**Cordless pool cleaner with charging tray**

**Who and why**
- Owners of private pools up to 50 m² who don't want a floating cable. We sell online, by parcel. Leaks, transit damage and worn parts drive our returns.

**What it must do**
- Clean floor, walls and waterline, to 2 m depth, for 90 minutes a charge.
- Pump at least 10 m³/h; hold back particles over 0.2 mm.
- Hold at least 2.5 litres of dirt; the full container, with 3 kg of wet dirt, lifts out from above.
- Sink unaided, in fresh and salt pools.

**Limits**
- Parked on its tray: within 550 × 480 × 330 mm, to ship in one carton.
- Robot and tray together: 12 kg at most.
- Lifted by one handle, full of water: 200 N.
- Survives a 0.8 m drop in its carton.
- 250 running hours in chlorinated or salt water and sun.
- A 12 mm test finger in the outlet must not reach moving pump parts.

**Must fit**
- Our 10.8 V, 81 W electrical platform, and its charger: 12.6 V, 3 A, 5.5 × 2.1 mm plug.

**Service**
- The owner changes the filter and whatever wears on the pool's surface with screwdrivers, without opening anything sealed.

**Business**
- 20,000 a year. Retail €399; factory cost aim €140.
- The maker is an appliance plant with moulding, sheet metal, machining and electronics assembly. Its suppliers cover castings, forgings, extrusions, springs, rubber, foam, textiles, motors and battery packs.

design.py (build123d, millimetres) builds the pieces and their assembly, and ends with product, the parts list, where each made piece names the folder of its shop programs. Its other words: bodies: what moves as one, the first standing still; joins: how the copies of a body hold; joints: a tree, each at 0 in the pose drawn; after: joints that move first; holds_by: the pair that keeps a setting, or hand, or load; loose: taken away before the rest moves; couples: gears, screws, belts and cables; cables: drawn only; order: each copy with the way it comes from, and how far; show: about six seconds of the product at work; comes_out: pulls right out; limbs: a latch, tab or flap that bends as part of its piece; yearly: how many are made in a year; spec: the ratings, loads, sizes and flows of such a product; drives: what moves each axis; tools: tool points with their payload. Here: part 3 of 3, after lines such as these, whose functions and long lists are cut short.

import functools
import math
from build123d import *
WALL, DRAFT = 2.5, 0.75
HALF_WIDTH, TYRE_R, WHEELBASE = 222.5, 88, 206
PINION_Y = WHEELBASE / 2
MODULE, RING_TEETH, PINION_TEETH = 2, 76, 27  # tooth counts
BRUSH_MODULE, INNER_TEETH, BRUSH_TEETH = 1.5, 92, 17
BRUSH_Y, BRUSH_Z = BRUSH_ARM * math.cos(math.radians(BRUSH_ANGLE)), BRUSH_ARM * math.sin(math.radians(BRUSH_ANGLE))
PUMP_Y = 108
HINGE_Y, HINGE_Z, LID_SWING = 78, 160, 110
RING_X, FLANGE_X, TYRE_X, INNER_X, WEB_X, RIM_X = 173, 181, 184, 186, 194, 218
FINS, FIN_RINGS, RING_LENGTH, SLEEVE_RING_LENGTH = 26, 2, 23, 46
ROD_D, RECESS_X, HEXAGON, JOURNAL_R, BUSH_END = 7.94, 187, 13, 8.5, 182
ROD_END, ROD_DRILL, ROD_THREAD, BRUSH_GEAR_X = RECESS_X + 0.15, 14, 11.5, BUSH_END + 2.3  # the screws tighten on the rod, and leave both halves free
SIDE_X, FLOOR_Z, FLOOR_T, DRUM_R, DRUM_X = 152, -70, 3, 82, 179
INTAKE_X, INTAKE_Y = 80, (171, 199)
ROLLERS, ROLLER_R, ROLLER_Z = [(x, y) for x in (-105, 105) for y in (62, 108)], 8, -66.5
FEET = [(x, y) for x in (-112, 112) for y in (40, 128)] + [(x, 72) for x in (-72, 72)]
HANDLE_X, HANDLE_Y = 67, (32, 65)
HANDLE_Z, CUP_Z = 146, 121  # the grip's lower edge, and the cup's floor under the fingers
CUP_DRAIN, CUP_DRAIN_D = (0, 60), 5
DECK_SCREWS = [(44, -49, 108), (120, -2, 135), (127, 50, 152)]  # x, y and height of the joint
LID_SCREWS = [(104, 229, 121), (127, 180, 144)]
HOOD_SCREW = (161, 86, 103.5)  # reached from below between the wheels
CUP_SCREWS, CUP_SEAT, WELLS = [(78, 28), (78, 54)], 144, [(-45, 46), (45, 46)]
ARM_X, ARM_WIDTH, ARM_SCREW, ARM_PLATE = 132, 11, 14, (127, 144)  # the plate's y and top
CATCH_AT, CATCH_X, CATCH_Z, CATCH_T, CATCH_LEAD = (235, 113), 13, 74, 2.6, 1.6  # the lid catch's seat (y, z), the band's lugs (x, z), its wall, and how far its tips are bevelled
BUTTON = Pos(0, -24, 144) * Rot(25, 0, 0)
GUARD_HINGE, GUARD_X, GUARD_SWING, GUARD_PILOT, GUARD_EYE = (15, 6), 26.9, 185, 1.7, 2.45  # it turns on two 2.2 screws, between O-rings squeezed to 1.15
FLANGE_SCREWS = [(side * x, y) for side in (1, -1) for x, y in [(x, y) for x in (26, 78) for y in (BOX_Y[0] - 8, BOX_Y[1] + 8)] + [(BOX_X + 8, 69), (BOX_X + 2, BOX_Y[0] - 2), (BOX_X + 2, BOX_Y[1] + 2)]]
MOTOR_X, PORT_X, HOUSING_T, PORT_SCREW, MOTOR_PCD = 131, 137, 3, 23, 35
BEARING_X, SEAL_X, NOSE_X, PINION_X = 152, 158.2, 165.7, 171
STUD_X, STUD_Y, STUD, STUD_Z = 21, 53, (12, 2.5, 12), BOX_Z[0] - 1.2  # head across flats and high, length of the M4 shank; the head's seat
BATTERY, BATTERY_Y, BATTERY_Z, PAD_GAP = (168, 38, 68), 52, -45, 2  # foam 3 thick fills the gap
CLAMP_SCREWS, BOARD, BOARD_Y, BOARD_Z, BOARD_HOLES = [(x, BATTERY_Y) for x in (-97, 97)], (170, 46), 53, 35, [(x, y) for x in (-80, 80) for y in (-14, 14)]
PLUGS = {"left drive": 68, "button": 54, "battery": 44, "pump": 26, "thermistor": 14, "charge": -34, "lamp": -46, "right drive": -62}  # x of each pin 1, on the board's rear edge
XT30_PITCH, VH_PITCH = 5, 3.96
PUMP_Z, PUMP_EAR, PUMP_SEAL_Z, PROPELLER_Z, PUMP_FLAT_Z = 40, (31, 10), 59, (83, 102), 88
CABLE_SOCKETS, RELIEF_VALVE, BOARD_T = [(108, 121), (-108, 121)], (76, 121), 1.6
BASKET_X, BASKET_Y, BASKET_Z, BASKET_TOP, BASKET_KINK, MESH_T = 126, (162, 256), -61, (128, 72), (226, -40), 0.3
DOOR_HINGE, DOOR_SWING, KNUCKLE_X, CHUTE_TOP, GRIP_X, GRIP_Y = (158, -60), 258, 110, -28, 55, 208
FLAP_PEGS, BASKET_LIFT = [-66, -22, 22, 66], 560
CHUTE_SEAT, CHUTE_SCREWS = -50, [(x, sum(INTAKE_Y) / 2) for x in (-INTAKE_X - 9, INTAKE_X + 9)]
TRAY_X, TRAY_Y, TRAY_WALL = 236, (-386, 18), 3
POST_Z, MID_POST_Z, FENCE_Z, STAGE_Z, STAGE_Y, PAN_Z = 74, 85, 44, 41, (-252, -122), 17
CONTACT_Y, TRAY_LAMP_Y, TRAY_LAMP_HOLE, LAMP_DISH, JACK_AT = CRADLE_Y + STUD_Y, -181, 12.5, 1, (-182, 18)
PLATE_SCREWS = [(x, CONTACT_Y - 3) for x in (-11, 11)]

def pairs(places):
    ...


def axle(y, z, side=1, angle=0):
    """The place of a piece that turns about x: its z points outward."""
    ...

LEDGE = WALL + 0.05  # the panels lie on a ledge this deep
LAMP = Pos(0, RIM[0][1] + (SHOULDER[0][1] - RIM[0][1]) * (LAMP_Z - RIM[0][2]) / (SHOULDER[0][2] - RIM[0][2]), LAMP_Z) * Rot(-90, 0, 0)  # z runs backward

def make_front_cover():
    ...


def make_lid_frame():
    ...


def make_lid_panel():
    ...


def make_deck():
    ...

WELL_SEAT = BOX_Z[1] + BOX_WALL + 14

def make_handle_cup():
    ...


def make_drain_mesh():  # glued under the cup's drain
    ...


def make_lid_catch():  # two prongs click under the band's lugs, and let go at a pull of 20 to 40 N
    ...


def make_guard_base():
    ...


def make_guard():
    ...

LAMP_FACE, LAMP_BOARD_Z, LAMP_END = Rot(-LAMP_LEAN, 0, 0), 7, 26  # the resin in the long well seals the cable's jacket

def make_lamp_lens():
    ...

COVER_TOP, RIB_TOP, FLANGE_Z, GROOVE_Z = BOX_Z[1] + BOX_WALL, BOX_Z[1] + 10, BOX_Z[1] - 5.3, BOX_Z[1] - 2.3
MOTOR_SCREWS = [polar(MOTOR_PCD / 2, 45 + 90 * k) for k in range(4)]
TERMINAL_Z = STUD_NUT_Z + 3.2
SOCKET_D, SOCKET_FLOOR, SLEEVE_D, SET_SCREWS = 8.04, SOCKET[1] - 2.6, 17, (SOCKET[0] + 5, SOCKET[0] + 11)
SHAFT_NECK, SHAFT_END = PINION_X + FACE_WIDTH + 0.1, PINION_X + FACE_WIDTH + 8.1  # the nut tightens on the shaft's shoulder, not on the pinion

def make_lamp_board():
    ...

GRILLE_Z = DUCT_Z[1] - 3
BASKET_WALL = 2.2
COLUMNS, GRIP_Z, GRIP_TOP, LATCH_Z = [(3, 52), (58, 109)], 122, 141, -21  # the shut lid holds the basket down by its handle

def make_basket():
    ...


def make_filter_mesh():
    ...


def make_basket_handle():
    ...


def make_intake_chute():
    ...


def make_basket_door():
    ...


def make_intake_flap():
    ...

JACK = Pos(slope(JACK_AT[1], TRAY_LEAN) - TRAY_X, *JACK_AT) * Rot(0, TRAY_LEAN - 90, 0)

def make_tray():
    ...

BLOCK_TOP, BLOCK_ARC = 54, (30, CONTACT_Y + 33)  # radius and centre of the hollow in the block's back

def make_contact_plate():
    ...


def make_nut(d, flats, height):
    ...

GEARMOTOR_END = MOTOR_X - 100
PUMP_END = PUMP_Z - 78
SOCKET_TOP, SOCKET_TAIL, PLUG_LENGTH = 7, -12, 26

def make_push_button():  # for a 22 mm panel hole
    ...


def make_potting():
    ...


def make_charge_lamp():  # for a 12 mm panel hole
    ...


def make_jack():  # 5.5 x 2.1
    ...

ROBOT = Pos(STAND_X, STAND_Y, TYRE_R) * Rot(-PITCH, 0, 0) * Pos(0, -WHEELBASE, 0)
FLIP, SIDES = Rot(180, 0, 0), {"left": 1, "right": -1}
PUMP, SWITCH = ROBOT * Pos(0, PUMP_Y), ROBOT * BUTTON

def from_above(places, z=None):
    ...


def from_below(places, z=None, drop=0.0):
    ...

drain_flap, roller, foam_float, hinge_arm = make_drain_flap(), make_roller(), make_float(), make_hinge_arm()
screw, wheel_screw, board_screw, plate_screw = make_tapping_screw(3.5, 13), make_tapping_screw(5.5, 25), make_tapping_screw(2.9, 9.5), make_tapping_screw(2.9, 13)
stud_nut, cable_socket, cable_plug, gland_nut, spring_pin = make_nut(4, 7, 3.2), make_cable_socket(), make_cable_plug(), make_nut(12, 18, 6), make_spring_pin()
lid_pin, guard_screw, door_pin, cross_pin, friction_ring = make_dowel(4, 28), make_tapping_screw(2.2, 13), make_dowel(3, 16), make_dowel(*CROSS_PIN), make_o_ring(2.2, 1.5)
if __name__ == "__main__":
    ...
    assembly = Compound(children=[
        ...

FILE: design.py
        ROBOT * make_front_cover(),  # Front cover-1
        *[place * screw for place in from_below(pairs([HOOD_SCREW]), drop=LEDGE)],  # Hood screw
        ROBOT * LAMP * make_lamp_lens(),  # Lamp lens-1
        ROBOT * LAMP * Pos(0, 0, LAMP_BOARD_Z + BOARD_T) * FLIP * make_lamp_board(),  # Lamp board-1
        ROBOT * LAMP * make_potting(),  # Potting-1
        ROBOT * make_deck(),  # Deck-1
        *[place * screw for place in from_below(pairs(DECK_SCREWS), drop=WALL)],  # Deck screw
        ROBOT * make_handle_cup(),  # Handle cup-1
        ROBOT * Pos(*CUP_DRAIN, CUP_Z - 2.2) * make_drain_mesh(),  # Drain mesh-1
        *[place * screw for place in from_below(pairs(CUP_SCREWS), CUP_SEAT - WALL)],  # Cup screw
        *[place * screw for place in from_above(WELLS, WELL_SEAT)],  # Well screw
        SWITCH * make_guard_base(),  # Guard base-1
        SWITCH * make_guard(),  # Guard-1
        *[SWITCH * axle(*GUARD_HINGE, side) * Pos(0, 0, 32.97) * guard_screw for side in SIDES.values()],  # Guard screw
        *[SWITCH * axle(*GUARD_HINGE, side) * Pos(0, 0, GUARD_X + 0.58) * friction_ring for side in SIDES.values()],  # Friction ring
        SWITCH * Pos(0, 0, 2) * make_push_button(),  # Power button-1
        SWITCH * Pos(0, 0, -WALL) * FLIP * make_nut(22, 25, 4.5),  # Button nut-1
        ROBOT * make_lid_frame(),  # Lid frame-1
        ROBOT * make_lid_panel(),  # Lid panel-1
        *[place * screw for place in from_below(pairs(LID_SCREWS), drop=WALL)],  # Lid screw
        ROBOT * make_lid_catch(),  # Lid catch-1
        ROBOT * Pos(0, CATCH_AT[0], CATCH_AT[1] - CATCH_T) * FLIP * screw,  # Catch screw-1
        *[ROBOT * Pos(side * ARM_X, 0) * hinge_arm for side in SIDES.values()],  # Hinge arm
        *[place * screw for place in from_below(pairs([(ARM_X + u, *ARM_PLATE) for u in (-ARM_SCREW, ARM_SCREW)]), drop=2.87)],  # Arm screw
        *[ROBOT * axle(HINGE_Y, HINGE_Z, side) * Pos(0, 0, ARM_X - 22) * lid_pin for side in SIDES.values()],  # Lid pin
        ROBOT * make_basket(),  # Basket-1
        ROBOT * make_filter_mesh(),  # Filter mesh-1
        ROBOT * make_basket_handle(),  # Basket handle-1
        *[place * screw for place in from_above(pairs([(GRIP_X, GRIP_Y)]), GRIP_Z + BASKET_WALL)],  # Handle screw
        ROBOT * make_basket_door(),  # Basket door-1
        *[ROBOT * axle(*DOOR_HINGE, side) * Pos(0, 0, KNUCKLE_X - 9) * door_pin for side in SIDES.values()],  # Door pin
        ROBOT * make_intake_chute(),  # Intake chute-1
        *[place * screw for place in from_above(CHUTE_SCREWS, CHUTE_SEAT + BASKET_WALL)],  # Chute screw
        ROBOT * make_intake_flap(),  # Intake flap-1
        Pos() * make_tray(),  # Tray-1
        Pos() * make_contact_plate(),  # Contact plate-1
        *[Pos(x, y, STAGE_Z - TRAY_WALL) * FLIP * plate_screw for x, y in PLATE_SCREWS],  # Plate screw
        *[Pos(side * STUD_X, CONTACT_Y, BLOCK_TOP) * spring_pin for side in SIDES.values()],  # Spring pin
        Pos(0, TRAY_LAMP_Y, STAGE_Z - LAMP_DISH) * make_charge_lamp(),  # Charge lamp-1
        Pos(0, TRAY_LAMP_Y, STAGE_Z - TRAY_WALL) * FLIP * gland_nut,  # Lamp nut-1
        JACK * make_jack(),  # Charger socket-1

        JACK * Pos(0, 0, -TRAY_WALL) * FLIP * make_nut(8, 13, 4),  # Socket nut-1
    ])


# ---- Product

def spot(x, y, z, frame=ROBOT):
    """A point of the robot, in the floor's coordinates."""
    return [round(v, 3) for v in (frame * Pos(x, y, z)).position]


def way(x, y, z, frame=ROBOT):
    return [round(v, 5) for v in (frame * Pos(x, y, z)).position - frame.position]


def each(name, count, first=1):
    return [f"{name}-{k}" for k in range(first, first + count)]


def made(material, finish, *names):
    return {name: {"folder": name.lower().replace(" ", "_"), "material": material, "finish": finish} for name in names}


def stainless(bought, *names):
    return {name: {"bought": bought, "material": "stainless steel 316", "finish": "stainless steel"} for name in names}


def thread(male, d, pitch, start, end):
    return {"male": male, "d": d, "pitch": pitch, "from": list(start), "to": list(end)}


def put(names, direction=None, travel=60, **more):
    return {"put": [names] if isinstance(names, str) else names, **({"from": direction, "travel": travel} if direction else {}), **more}


def group(name, *steps):
    return {"group": name, "steps": list(steps)}


def hinge(name, at, on="chassis", axis=(1, 0, 0), **more):
    return {"name": name, "type": "hinge", "on": on, "moves": name, "at": at, "axis": list(axis), **more}


BLUE, CREAM, BLACK, WHITE, GREY = "#2aa5e0 plastic", "#e6dccb plastic", "#111113 plastic", "#efece6 plastic", "#77777a plastic"
UP, DOWN, AFT, AHEAD = way(0, 0, 1), way(0, 0, -1), way(0, 1, 0), way(0, -1, 0)
HALVES = [(k, name, side) for k, (name, side) in enumerate(SIDES.items(), 1)]
CORNERS = [(2 * k - 1 + j, f"{name} {end} wheel", k, side, y) for k, name, side in HALVES for j, (end, y) in enumerate((("front", 0), ("rear", WHEELBASE)))]
GEARMOTOR = "DC gear motor 42 mm, 12 V 17 W, 61:1, 64 rpm"  # 56 rpm under load on the pack's 10.8 V
PUMP_MOTOR = "DC motor 45 mm with mounting flange, 12 V 56 W, 3150 rpm"  # 2800 rpm on 10.8 V
TRAY = ["Tray-1", "Contact plate-1", *each("Plate screw", 2), *each("Spring pin", 2), "Charge lamp-1", "Lamp nut-1", "Charger socket-1", "Socket nut-1"]


def drive_unit(k, side):
    out, back = [side, 0, 0], [-side, 0, 0]
    return [
        group(f"shaft {k}", put(f"Drive shaft-{k}"), put([f"Bearing outer ring-{k}", f"Bearing inner ring-{k}"], out)),
        group(f"housing {k}", put(f"Drive housing-{k}"), put(f"Drive seal-{k}", out), put(f"Port O-ring-{2 * k}", back)),
        group(f"drive {k}", put([f"Gearmotor-{k}", f"Gearmotor shaft-{k}"]), put(f"Motor plate-{k}", out), put(each("Motor screw", 4, 4 * k - 3), out), put(f"@shaft {k}", out),
              put(each("Set screw", 2, 2 * k - 1), AFT), put(f"@housing {k}", out, 80), put(f"Cross pin-{k}", AFT, 30))]


def brush_half(k, side):
    out, back = [side, 0, 0], [-side, 0, 0]
    rings = [*each("Fin ring", FIN_RINGS, FIN_RINGS * (k - 1) + 1), f"Sleeve ring-{2 * k - 1}", f"Foam sleeve-{k}", f"Sleeve ring-{2 * k}"]
    return group(f"brush {k}", put(f"Brush tube-{k}"), put(f"Brush disc-{2 * k - 1}", back), *[put(ring, out, 150) for ring in rings], put(f"Brush disc-{2 * k}", out))


def lead(d, colour, *points, body="chassis"):
    """A cable through these points of the robot, or of the tray."""
    frame = ROBOT if body == "chassis" else Pos()
    spots = [Vector(p) for p in points]
    ways = [(b - a).normalized() for a, b in zip(spots[:1] + spots, spots[1:] + spots[-1:])]
    return {"d": d, "finish": f"{colour} rubber", "through": [[body, spot(*p, frame), way(*w, frame)] for p, w in zip(spots, ways)]}


def plug(name, pole=0.0, room=9):
    """The last three points of a wire that ends in a plug of the main board."""
    x, y, z = PLUGS[name] - pole, BOARD_Y + BOARD[1] / 2, BOARD_Z + 4.5
    return (x, y + room, z - 2), (x, y, z), (x, y - (9 if name in ("battery", "pump", "charge") else 6), z)


def to_socket(k):
    """The way of a hood's cable to its plug, with slack to lay the hood aside."""
    (x, y), top = CABLE_SOCKETS[k], COVER_TOP + SOCKET_TOP + PLUG_LENGTH
    loop = [(0.06, -10, 97), (0.2, 2, 80), (0.35, -8, 58), (0.52, -4, 74), (0.66, 0, 92), (1, 2, 94), (1.2, 8, 95), (1.24, 30, 96), (1.24, 90, 98), (1.22, y - 8, 102), (1.08, y, 104), (1, y, top + 7)]
    return *[(share * x, v, z) for share, v, z in loop], (x, y, top), (x, y, top - 6)


def from_socket(k, pole):
    (x, y), z = CABLE_SOCKETS[k], COVER_TOP + SOCKET_TAIL
    return (x, y + 2 * pole - 2, z), (x, y + 2 * pole - 2, z - 5), (0.86 * x, y + 2 * pole - 9, 29)


POLES, LAMP_CORES, JACKET_Z = (("red", 0), ("black", 1)), (("blue", -3.6), ("white", 0), ("red", 3.6)), LAMP_END - 12
TERMINAL_X, RISER_Y = GEARMOTOR_END - 4, BATTERY_Y + BATTERY[1] / 2 + 7
PRONG_SWING, CATCH_SWING = 3.5, 5
PRONGS_IN = {f"{name} prong": PRONG_SWING for name in SIDES}  # their own ramps bend them in as the lid is pulled
PIN_TAIL, JACK_TAIL = BLOCK_TOP - 15, (13.5 - TRAY_X, *JACK_AT)


product = {
    "name": "Cordless pool cleaner with charging tray",
    "yearly": 20000,
    "pieces": {
        **made("ABS", BLACK, "Chassis", "Band", "Tray", "Contact plate", "Battery clamp", "Brush tube"),
        **made("ASA", BLUE, "Front cover", "Lid frame"),
        **made("ASA", CREAM, "Deck", "Handle cup", "Lid panel", "Wheel cover"),
        **made("acetal (POM)", CREAM, "Wheel", "Brush bush", "Brush disc", "Roller", "Hinge arm"),
        **made("acetal (POM)", BLUE, "Lid catch"),
        **made("HDPE", CREAM, "Wheel bush"),
        **made("PA6-GF30", CREAM, "Pinion", "Brush gear"),
        **made("TPE", "black rubber", "Tyre"),
        **made("PVC", BLACK, "Fin ring", "Sleeve ring"),  # plasticised, about 80 Shore A, so that the fins bend
        **made("foam", "#6f6c6b foam", "Foam sleeve"),  # open-cell PVA
        **made("foam", "black foam", "Float", "Top float"),  # closed-cell expanded PP
        **made("PC", "clear", "Guard", "Guard base"),
        **made("PC", "#1c2430 plastic", "Lamp lens"),
        **made("PC-ABS", BLACK, "Motor box", "Box cover", "Drive housing"),
        **made("ABS", WHITE, "Pump duct"),
        **made("PP-GF30", GREY, "Propeller"),
        **made("PP", WHITE, "Basket", "Basket door", "Basket handle", "Intake chute"),
        **made("silicone", "grey rubber", "Gasket", "Intake flap", "Drain flap"),
        **made("stainless steel 316", "stainless steel", "Wheel washer", "Motor plate"),
        "Brush rod": {"folder": "brush_rod", "material": "stainless steel 316", "finish": "stainless steel",
                      "threads": [thread(False, 4, 0.7, (0, 0, end * ROD_END), (0, 0, end * (ROD_END - ROD_THREAD))) for end in (1, -1)]},
        "Drive shaft": {"folder": "drive_shaft", "material": "stainless steel 316", "finish": "stainless steel",
                        "threads": [thread(True, 6, 1, (0, 0, SHAFT_END), (0, 0, SHAFT_END - 6.5)), *[thread(False, 4, 0.7, (SLEEVE_D / 2, 0, x), (4, 0, x)) for x in SET_SCREWS]]},
        **made("stainless steel 316", "stainless steel", "Charging stud", "Ballast"),
        **made("FR4", "green", "Main board", "Lamp board"),
        **stainless("TAPPING 3.5x13", *[f"{name} screw" for name in "Band Foot Flange Clamp Port Pump Duct Hood Deck Cup Well Lid Catch Arm Handle Chute".split()]),
        **stainless("TAPPING 5.5x25", "Wheel screw"), **stainless("TAPPING 2.9x9.5", "Board screw"), **stainless("TAPPING 2.9x13", "Plate screw"),
        **stainless("ISO7045 M4x10", "Motor screw", "Rod screw"), **stainless("ISO7045 M4x8", "Ballast screw"), **stainless("ISO4026 M4x5", "Set screw"),
        **stainless("ISO4032 M4", "Stud nut"), **stainless("DIN1587 M6", "Cap nut"), **stainless("ISO7089 M6", "Shaft washer"),
        **{name: {"bought": "large washer M4, ISO 7093", "material": "stainless steel 316", "finish": "stainless steel", "grams": 0.8} for name in ("Rod washer", "Stud washer")},
        **stainless("ISO4035 M12x1.5", "Gland nut", "Lamp nut"), **stainless("ISO4035 M8x1", "Socket nut"),
        **stainless("ISO2338 3x16", "Cross pin"), **stainless("TAPPING 2.2x13", "Guard screw"), **stainless("ISO4035 M4", "Lock nut"),
        **stainless("half-length grooved pin 4 x 28, ISO 8745", "Lid pin"), **stainless("half-length grooved pin 3 x 16, ISO 8745", "Door pin"),
        "Ring terminal": {"bought": "crimp ring terminal M4, 1 mm2", "material": "copper", "finish": "zinc steel", "grams": 0.6},
        "Battery pad": {"bought": "self-adhesive foam tape 30 x 3", "material": "foam", "finish": "black foam", "grams": 0.3},
        "Bearing inner ring": {"bought": "BEARING 6801"}, "Bearing outer ring": {"bought": "BEARING 6801"},
        "Port O-ring": {"bought": "ORING 46x1.5", "material": "rubber EPDM"}, "Stud O-ring": {"bought": "ORING 4x1.5", "material": "rubber EPDM"},
        "Friction ring": {"bought": "ORING 2.2x1.5", "material": "rubber EPDM"}, "Charger socket": {"bought": "JACK 5.5x2.1"},
        "Shaft seal": {"bought": "twin-lip shaft seal 8x19x7", "material": "rubber FKM", "finish": "black rubber", "grams": 3},
        "Drive seal": {"bought": "twin-lip shaft seal 10x19x7", "material": "rubber FKM", "finish": "black rubber", "grams": 3},
        "Cable socket": {"bought": "M8 panel connector, IP68, potted, with leads: 4 poles for the button, 3 for the lamp", "material": "stainless steel 316", "finish": "stainless steel", "grams": 12,
                         "threads": [thread(True, 12, 1.5, (0, 0, 0), (0, 0, SOCKET_TAIL)), thread(False, 8, 1, (0, 0, SOCKET_TOP), (0, 0, 0))]},
        "Cable plug": {"bought": "M8 cable connector, IP68, moulded on a PUR cable", "material": "PA6", "finish": "black plastic", "grams": 6, "threads": [thread(True, 8, 1, (0, 0, 0), (0, 0, -6))]},
        "Relief valve": {"bought": "pressure relief valve M12x1.5, IP68, opens at 0.3 bar", "material": "PA6", "finish": "black plastic", "grams": 3, "threads": [thread(True, 12, 1.5, (0, 0, 0), (0, 0, -10))]},
        "Gearmotor": {"bought": GEARMOTOR, "material": "steel", "finish": "zinc steel", "grams": 540, "threads": [thread(False, 4, 0.7, (u, v, MOTOR_X), (u, v, MOTOR_X - 9)) for u, v in MOTOR_SCREWS]},
        "Gearmotor shaft": {"bought": GEARMOTOR, "material": "steel", "finish": "steel", "grams": 11},
        "Pump motor": {"bought": PUMP_MOTOR, "material": "steel", "finish": "zinc steel", "grams": 420},
        "Pump shaft": {"bought": PUMP_MOTOR, "material": "stainless steel 316", "finish": "stainless steel", "grams": 54, "threads": [thread(True, 6, 1, (0, 0, PROPELLER_Z[1] + 7.6), (0, 0, PROPELLER_Z[1]))]},
        "Battery": {"bought": "lithium-ion battery pack 3S6P 10.8 V 13.2 Ah with protection board and thermistor", "material": "PVC", "finish": "blue plastic", "grams": 900},
        "Power button": {"bought": "push button switch 22 mm IP68 24 V 2 A, with seal and potted lead", "material": "stainless steel 316", "finish": "stainless steel", "grams": 35, "threads": [thread(True, 22, 1, (0, 0, 0), (0, 0, -14))]},
        "Button nut": {"bought": "panel nut M22x1", "material": "stainless steel 316", "finish": "stainless steel", "grams": 6, "threads": [thread(False, 22, 1, (0, 0, 0), (0, 0, 4.5))]},
        "Potting": {"bought": "epoxy potting resin", "material": "resin", "finish": "black plastic", "grams": 3},
        "Filter mesh": {"bought": "woven polyester filter mesh 180 micron", "material": "fabric", "finish": "#c9d2cc fabric", "grams": 12},
        "Drain mesh": {"bought": "disc of polyester filter mesh, 8 mm, 180 micron", "material": "fabric", "finish": "#c9d2cc fabric", "grams": 0.01},
        "Spring pin": {"bought": "spring-loaded contact pin with knurled 5 mm barrel, 6 mm stroke, 5 A, gold plated", "material": "brass", "finish": "brass", "grams": 2},
        "Charge lamp": {"bought": "panel indicator with green LED, 12 mm, IP67, 12 V 0.2 W", "material": "stainless steel 304", "finish": "stainless steel", "grams": 8, "threads": [thread(True, 12, 1.5, (0, 0, 0), (0, 0, -12))]},
    },
    "bodies": {
        "chassis": ["Chassis-1"],
        "tray": TRAY,
        # The brush rod floats between its washers, and is counted with the left half
        **{f"{name} drive": [*each("Set screw", 2, 2 * k - 1), *[f"{piece}-{k}" for piece in ("Gearmotor shaft", "Drive shaft", "Cross pin", "Bearing inner ring", "Pinion", "Shaft washer", "Cap nut")]] for k, name, side in HALVES},
        **{name: [f"{piece}-{n}" for piece in ("Wheel", "Tyre", "Wheel cover")] for n, name, k, side, y in CORNERS},
        **{f"{name} brush": [f"Brush gear-{k}", f"Brush tube-{k}", f"Foam sleeve-{k}", *each("Brush disc", 2, 2 * k - 1), *each("Fin ring", FIN_RINGS, FIN_RINGS * (k - 1) + 1),
                             *each("Sleeve ring", 2, 2 * k - 1), *(["Brush rod-1", *each("Rod washer", 2), *each("Rod screw", 2)] if k == 1 else [])] for k, name, side in HALVES},
        **{f"roller {n}": [f"Roller-{n}"] for n in range(1, len(ROLLERS) + 1)},
        "propeller": ["Pump shaft-1", "Propeller-1", "Shaft washer-3", "Cap nut-3"],
        "lid": ["Lid frame-1", "Lid panel-1", "Lid catch-1", "Catch screw-1", *each("Lid screw", 4), *each("Hinge arm", 2), *each("Arm screw", 4)],
        "guard": ["Guard-1"],
        "basket": ["Basket-1", "Filter mesh-1", "Basket handle-1", *each("Handle screw", 2)],
        "door": ["Basket door-1", "Intake chute-1", *each("Chute screw", 2), "Intake flap-1", *each("Door pin", 2)],
    },
    "joins": [
        # Machine screws and cap nuts come with a dry nylon locking patch: liquid locker would crack the plastics
        *[[f"{piece}-{n}", f"Wheel-{n}", how] for n, *_ in CORNERS for piece, how in (("Tyre", "press"), ("Wheel cover", "snap"))],
        *[[f"Brush disc-{n}", f"Brush tube-{(n + 1) // 2}", "snap"] for n in range(1, 5)],
        *[join for k, name, side in HALVES for join in (
            *[[f"Foam sleeve-{k}", ring, "press"] for ring in each("Sleeve ring", 2, 2 * k - 1)],
            [f"Drain flap-{k}", "Chassis-1", "snap"], [f"Float-{k}", "Chassis-1", "press"], [f"Top float-{k}", "Box cover-1", "press"], [f"Battery pad-{k}", "Battery-1", "glue"],
            [f"Bearing inner ring-{k}", f"Drive shaft-{k}", "press"], [f"Drive seal-{k}", f"Drive housing-{k}", "press"], [f"Lid pin-{k}", "Deck-1", "press"],
            [f"Door pin-{k}", "Basket door-1", "press"], [f"Spring pin-{k}", "Contact plate-1", "press"])],
        ["Shaft seal-1", "Box cover-1", "press"], ["Lamp lens-1", "Front cover-1", "glue"], ["Potting-1", "Lamp lens-1", "glue"], ["Lamp board-1", "Potting-1", "glue"],
        ["Basket-1", "Filter mesh-1", "overmould"], ["Drain mesh-1", "Handle cup-1", "glue"], ["Intake flap-1", "Intake chute-1", "snap"],
    ],
    "joints": [
        {"name": "tray", "type": "slide", "on": "chassis", "moves": "tray", "at": [0, TRAY_Y[1], 0], "axis": [0, -1, 0], "range": [0, 150], "loose": True},  # the robot only stands on it, and is lifted into its cradles
        *[hinge(f"{name} drive", spot(side * PINION_X, PINION_Y, 0)) for k, name, side in HALVES],
        *[hinge(name, spot(side * WEB_X, y, 0)) for n, name, k, side, y in CORNERS],
        *[hinge(f"{name} brush", spot(side * BUSH_END, BRUSH_Y, BRUSH_Z)) for k, name, side in HALVES],
        *[hinge(f"roller {n}", spot(x, y, ROLLER_Z)) for n, (x, y) in enumerate(ROLLERS, 1)],
        hinge("propeller", spot(0, PUMP_Y, PROPELLER_Z[0]), axis=UP),
        hinge("lid", spot(0, HINGE_Y, HINGE_Z), range=[0, LID_SWING], holds_by="hand", after=PRONGS_IN),  # shut, the prongs hold it; open on level ground, it rests 7 degrees past centre
        hinge("guard", spot(0, *GUARD_HINGE, SWITCH), axis=(-1, 0, 0), range=[0, GUARD_SWING], holds_by=["Friction ring-1", "Guard-1"]),
        {"name": "basket", "type": "slide", "on": "chassis", "moves": "basket", "at": spot(0, GRIP_Y, 0), "axis": UP, "range": [0, BASKET_LIFT], "comes_out": True, "holds_by": "hand", "after": {"lid": LID_SWING}},
        hinge("door", spot(0, *DOOR_HINGE), on="basket", axis=(-1, 0, 0), range=[0, DOOR_SWING], after={"lid": LID_SWING, "basket": BASKET_LIFT, "door catch": CATCH_SWING}, holds_by=["door catch", "Basket-1"]),
    ],
    "couples": [
        *[{"follows": name, "drive": f"{HALVES[k - 1][1]} drive", "ratio": -PINION_TEETH / RING_TEETH, "between": [f"Wheel-{n}", f"Pinion-{k}"]} for n, name, k, side, y in CORNERS],
        *[{"follows": f"{name} brush", "drive": f"{name} front wheel", "ratio": INNER_TEETH / BRUSH_TEETH, "between": [f"Brush gear-{k}", f"Wheel-{2 * k - 1}"]} for k, name, side in HALVES],
    ],
    "drives": [
        *[{"joint": f"{name} drive", "by": [f"Gearmotor-{k}", f"Gearmotor shaft-{k}"], "rated": 1.2, "peak": 3, "speed": 336} for k, name, side in HALVES],
        {"joint": "propeller", "by": ["Pump motor-1", "Pump shaft-1"], "rated": 0.14, "peak": 0.25, "speed": 16800},
    ],
    "tools": [{"on": "Basket-1", "at": spot(0, GRIP_Y, 0), "payload_kg": 3}],  # 3 litres of wet dirt
    "limbs": [
        *[{"name": f"{name} prong", "of": "Lid catch-1", "box": [[side * CATCH_X - 5, CATCH_AT[0] - 10, 60], [side * CATCH_X + 5, 275, CATCH_AT[1] - CATCH_T - 1]],
           "at": spot(side * (CATCH_X - CATCH_T / 2), CATCH_AT[0] + 5, CATCH_AT[1] - CATCH_T - 1), "axis": way(0, side, 0), "range": [0, PRONG_SWING]} for k, name, side in HALVES],
        {"name": "door catch", "of": "Basket door-1", "box": [[-13, BASKET_Y[1], BASKET_KINK[1] + 2], [13, BASKET_Y[1] + 4, LATCH_Z + 10]], "at": spot(0, BASKET_Y[1] + 1, BASKET_KINK[1] + 2), "axis": [-1, 0, 0], "range": [0, CATCH_SWING]},
        {"name": "intake flap", "of": "Intake flap-1", "box": [[-85, INTAKE_Y[0] + 8, CHUTE_TOP - 1], [85, INTAKE_Y[1] + 4, CHUTE_TOP + 4]], "at": spot(0, INTAKE_Y[0] + 8, CHUTE_TOP + 0.6), "axis": [1, 0, 0], "range": [0, 60]},
    ],
    # Rails. Battery, 10.8 V, 7.5 A, through a 15 A XT30 plug (J1) and the 15 A fuse F1: the pump by Q1 (4.7 A, limited to 8 by its shunt; J2) and each gearmotor by a DRV8870 (1.4 A, limited to 2.8; J3, J4).
    # Logic, 3.3 V, 30 mA, from U1 behind the 0.5 A fuse F2 and the power button (J6), or from the charger: controller, gyroscope, the pack's thermistor (J8) and the lamp (J7). Switched off, all three drivers stop.
    # Charge, 12.6 V, 3 A: socket, spring pins, studs, J5, the 5 A fuse F3, and the switch Q4, Q5, which conducts only on the tray and from 0 to 45 C. There are no brakes or encoders; shunts sense a stall.
    # The tray's lamp shows that the charger is on. The charger is a bought unit of its own, and is left out
    "cables": [
        *[lead(d, colour, (PLUGS[name] - pole, RISER_Y - 7, 2), (PLUGS[name] - pole, RISER_Y + 1, 12), *plug(name, pole, room))
          for name, d, room, wires in (("battery", 2.6, 12, (("black", 0), ("red", XT30_PITCH))), ("thermistor", 1.4, 7, (("white", 0), ("white", 2)))) for colour, pole in wires],
        lead(2.6, "red", (0, PUMP_Y + 16, PUMP_END - 5), (16, PUMP_Y, PUMP_END - 7), (26, RISER_Y + 3, -30), (26, RISER_Y + 2, 10), *plug("pump", 0, 7)),
        lead(2.6, "black", (0, PUMP_Y - 16, PUMP_END - 5), (12, RISER_Y + 4, PUMP_END), (21, RISER_Y + 2, -20), (22, RISER_Y + 2, 10), *plug("pump", VH_PITCH, 7)),
        *[lead(2, colour, (side * TERMINAL_X, PINION_Y + v, 0), (side * TERMINAL_X, PINION_Y + v, 14), (side * 44, PINION_Y + v / 2, 27), *plug(f"{name} drive", 2.5 * pole))
          for k, name, side in HALVES for (colour, pole), v in zip(POLES, (-14, 14))],
        *[lead(2, colour, (x, STUD_Y + 12, TERMINAL_Z + 1.6), (x, STUD_Y + 20, TERMINAL_Z + 1.6), (x / 2 - 20, RISER_Y + 1, TERMINAL_Z + 3), *[(PLUGS["charge"] - VH_PITCH * pole, RISER_Y + 1, z) for z in (-36, 10)], *plug("charge", VH_PITCH * pole, 7))
          for (colour, pole), x in zip(POLES, (STUD_X, -STUD_X))],
        *[lead(1.4, colour, spot(2 - 4 * pole, 0, -24, BUTTON), spot(0.7 - 1.4 * pole, 0, -30, BUTTON), spot(0, 0, -40, BUTTON), *to_socket(0)) for colour, pole in POLES],
        *[lead(1.4, colour, spot(x, 2.8, LAMP_BOARD_Z + BOARD_T, LAMP), spot(x / 3, 0, JACKET_Z, LAMP), spot(0, 0, LAMP_END + 6, LAMP), *to_socket(1)) for colour, x in LAMP_CORES],
        lead(4.8, "black", spot(0, 0, -24, BUTTON), spot(0, 0, -40, BUTTON), *to_socket(0)),  # each jacket begins inside the potting, and ends inside its moulded plug
        lead(4.8, "black", spot(0, 0, JACKET_Z, LAMP), spot(0, 0, LAMP_END + 6, LAMP), *to_socket(1)),
        *[lead(1.4, colour, *from_socket(0, pole), *plug("button", 2 * pole)) for colour, pole in POLES],
        *[lead(1.4, colour, *from_socket(1, pole), *plug("lamp", 2 * pole)) for pole, (colour, x) in enumerate(LAMP_CORES)],
        *[lead(2, colour, JACK_TAIL, (-150, JACK_AT[0] - 8, 10), (-80, CONTACT_Y + 18, 11), (x, CONTACT_Y, 25), (x, CONTACT_Y, PIN_TAIL), body="tray") for (colour, pole), x in zip(POLES, (STUD_X, -STUD_X))],
        *[lead(1.4, colour, (x / 10, TRAY_LAMP_Y, STAGE_Z - LAMP_DISH - 18), (x / 2, TRAY_LAMP_Y - 12, 14), (x, CONTACT_Y + 6, 24), (x, CONTACT_Y, PIN_TAIL), body="tray") for (colour, pole), x in zip(POLES, (STUD_X, -STUD_X))],
    ],
    "order": [
        *[step for k, name, side in HALVES for step in drive_unit(k, side)],
        group("cover", put("Box cover-1"), put("Shaft seal-1", UP), put([*each("Cable socket", 2), "Relief valve-1"], UP), put(each("Gland nut", 3), DOWN), put(["Pump motor-1", "Pump shaft-1"], DOWN, 90), put(each("Pump screw", 4), DOWN)),
        group("motor box", put("Motor box-1"), put(each("Stud O-ring", 2), DOWN), put(each("Charging stud", 2), DOWN), *[put(each(piece, 2), UP, 120) for piece in ("Stud washer", "Stud nut", "Ring terminal", "Lock nut")],
              *[step for k, name, side in HALVES for step in (put(f"Port O-ring-{2 * k - 1}", [side, 0, 0]), put(f"@drive {k}", [side, 0, 0], 130), put(each("Port screw", 4, 4 * k - 3), [side, 0, 0]))],
              put("Battery-1", UP, 110), put(each("Battery pad", 2), UP), put("Battery clamp-1", UP, 110), put(each("Clamp screw", 2), UP, 120), put("Main board-1", UP), put(each("Board screw", 4), UP),
              put("Gasket-1", UP), put("@cover", UP, 110), put(each("Flange screw", len(FLANGE_SCREWS)), UP),
              put("Propeller-1", UP), put("Shaft washer-3", UP), put("Cap nut-3", UP), put("Pump duct-1", UP, 80), put(each("Duct screw", 4), UP, 110)),
        group("lamp", put("Lamp lens-1"), put("Lamp board-1", AFT), put("Potting-1", in_place="poured")),
        group("lid", put("Lid frame-1"), put("Lid panel-1", UP), put(each("Lid screw", 4), DOWN), put("Lid catch-1", DOWN), put("Catch screw-1", DOWN)),
        group("hood", put("Front cover-1"), put("@lamp", AHEAD), put("Deck-1", UP), put(each("Deck screw", 6), DOWN), put("Handle cup-1", DOWN, 100), put("Drain mesh-1", DOWN), put(each("Cup screw", 4), DOWN, 100),
              put("Guard base-1", way(0, 0, 1, SWITCH)), put("Power button-1", way(0, 0, 1, SWITCH)), put("Button nut-1", way(0, 0, -1, SWITCH)),
              put("Guard-1", way(0, 0, 1, SWITCH)), put(each("Friction ring", 2), way(0, 0, 1, SWITCH)), *[put(f"Guard screw-{k}", [side, 0, 0], 20) for k, name, side in HALVES],
              put(each("Hinge arm", 2), DOWN, 90), *[put(f"Lid pin-{k}", path=[[-30 * side, 0, 0], way(0, 0, -90)]) for k, name, side in HALVES],
              put("@lid", UP, 120), put(each("Arm screw", 4), DOWN, 80)),
        group("door", put("Basket door-1"), put("Intake chute-1", UP), put(each("Chute screw", 2), UP), put("Intake flap-1", UP)),
        group("basket", put("Filter mesh-1"), put("Basket-1", UP, 200), put("Basket handle-1", UP), put(each("Handle screw", 2), UP), put("@door", DOWN, turn={"at": spot(0, *DOOR_HINGE), "axis": [-1, 0, 0], "angle": 30}), *[put(f"Door pin-{k}", [side, 0, 0]) for k, name, side in HALVES]),
        *[brush_half(k, side) for k, name, side in HALVES],
        *[group(name, put(f"Wheel-{n}"), put(f"Tyre-{n}", [side, 0, 0])) for n, name, k, side, y in CORNERS],
        put("Chassis-1"), *[put(f"Brush bush-{k}", [side, 0, 0]) for k, name, side in HALVES], put(each("Drain flap", 2), DOWN),
        put(each("Roller", 4), UP, 200), put("Ballast-1", UP, 200), put(each("Ballast screw", 2), DOWN), put(each("Float", 2), UP, 90),
        put("@motor box", UP, 200), put(each("Foot screw", len(FEET)), DOWN),
        *[put(f"{piece}-{k}", [side, 0, 0]) for k, name, side in HALVES for piece in ("Pinion", "Shaft washer", "Cap nut")],
        put("Band-1", UP, 200), put(each("Band screw", 6), UP),
        put(each("Cable plug", 2), UP),  # with the hood lying beside the robot
        put(each("Top float", 2), UP, 90), put("@basket", UP, 200), put("@hood", UP, 150), put(each("Well screw", 2), UP, 130),
        *[step for k, name, side in HALVES for step in (put(f"@brush {k}", way(0, -1, -1), 120), put(f"Brush gear-{k}", [side, 0, 0], 80))],
        put("Brush rod-1", [1, 0, 0], 400), *[put(f"{piece}-{k}", [side, 0, 0]) for k, name, side in HALVES for piece in ("Rod washer", "Rod screw")],
        *[put(piece, [side, 0, 0], 80) for n, name, k, side, y in CORNERS for piece in (f"Wheel bush-{n}", f"@{name}", f"Wheel washer-{n}", f"Wheel screw-{n}", f"Wheel cover-{n}")],
        put(each("Hood screw", 2), DOWN, 190),
        group("tray", put("Tray-1"), put("Contact plate-1", [0, 0, 1]), put(each("Plate screw", 2), [0, 0, -1]), put(each("Spring pin", 2), [0, 0, 1]),
              put("Charge lamp-1", [0, 0, 1]), put("Lamp nut-1", [0, 0, -1]), put("Charger socket-1", way(0, 0, 1, JACK)), put("Socket nut-1", way(0, 0, -1, JACK), 20)),
        put("@tray", [0, 0, -1], 100),
    ],
    "show": [
        {"move": {"guard": 90}, "seconds": 0.5}, {"light": True, "seconds": 0.3}, {"move": {"guard": 0}, "seconds": 0.4},
        {"move": {"left drive": -672, "right drive": -672, "propeller": 3600}, "seconds": 2, "steady": True},
        {"move": {"left drive": -336, "right drive": -1008, "propeller": 5400}, "seconds": 1, "steady": True},
        {"move": PRONGS_IN, "seconds": 0.1}, {"move": {"lid": LID_SWING}, "seconds": 1}, {"move": {"basket": BASKET_LIFT / 2}, "seconds": 1},
    ],
    "spec": {
        "grams": 10600,
        "loads": [{"on": "Deck-1", "newtons": 200, "way": UP, "at": spot(0, HANDLE_Y[0] - 4, 158)},  # lifted by its handle, full of water
                  {"in": "Motor box-1", "bar": 0.2}],  # 2 m of water, which presses from outside
        "volts": 10.8, "watts": 81, "run_hours": 1.5,
        "flows": [{"of": "water", "bar": 0.04, "in": spot(0, sum(INTAKE_Y) / 2, FLOOR_Z), "out": spot(6, PUMP_Y + 6, GRILLE_Z - 8), "open": {"intake flap": 60}, "bore": 8}],  # out of the pool, it drains through the stern's two flaps
    },
}
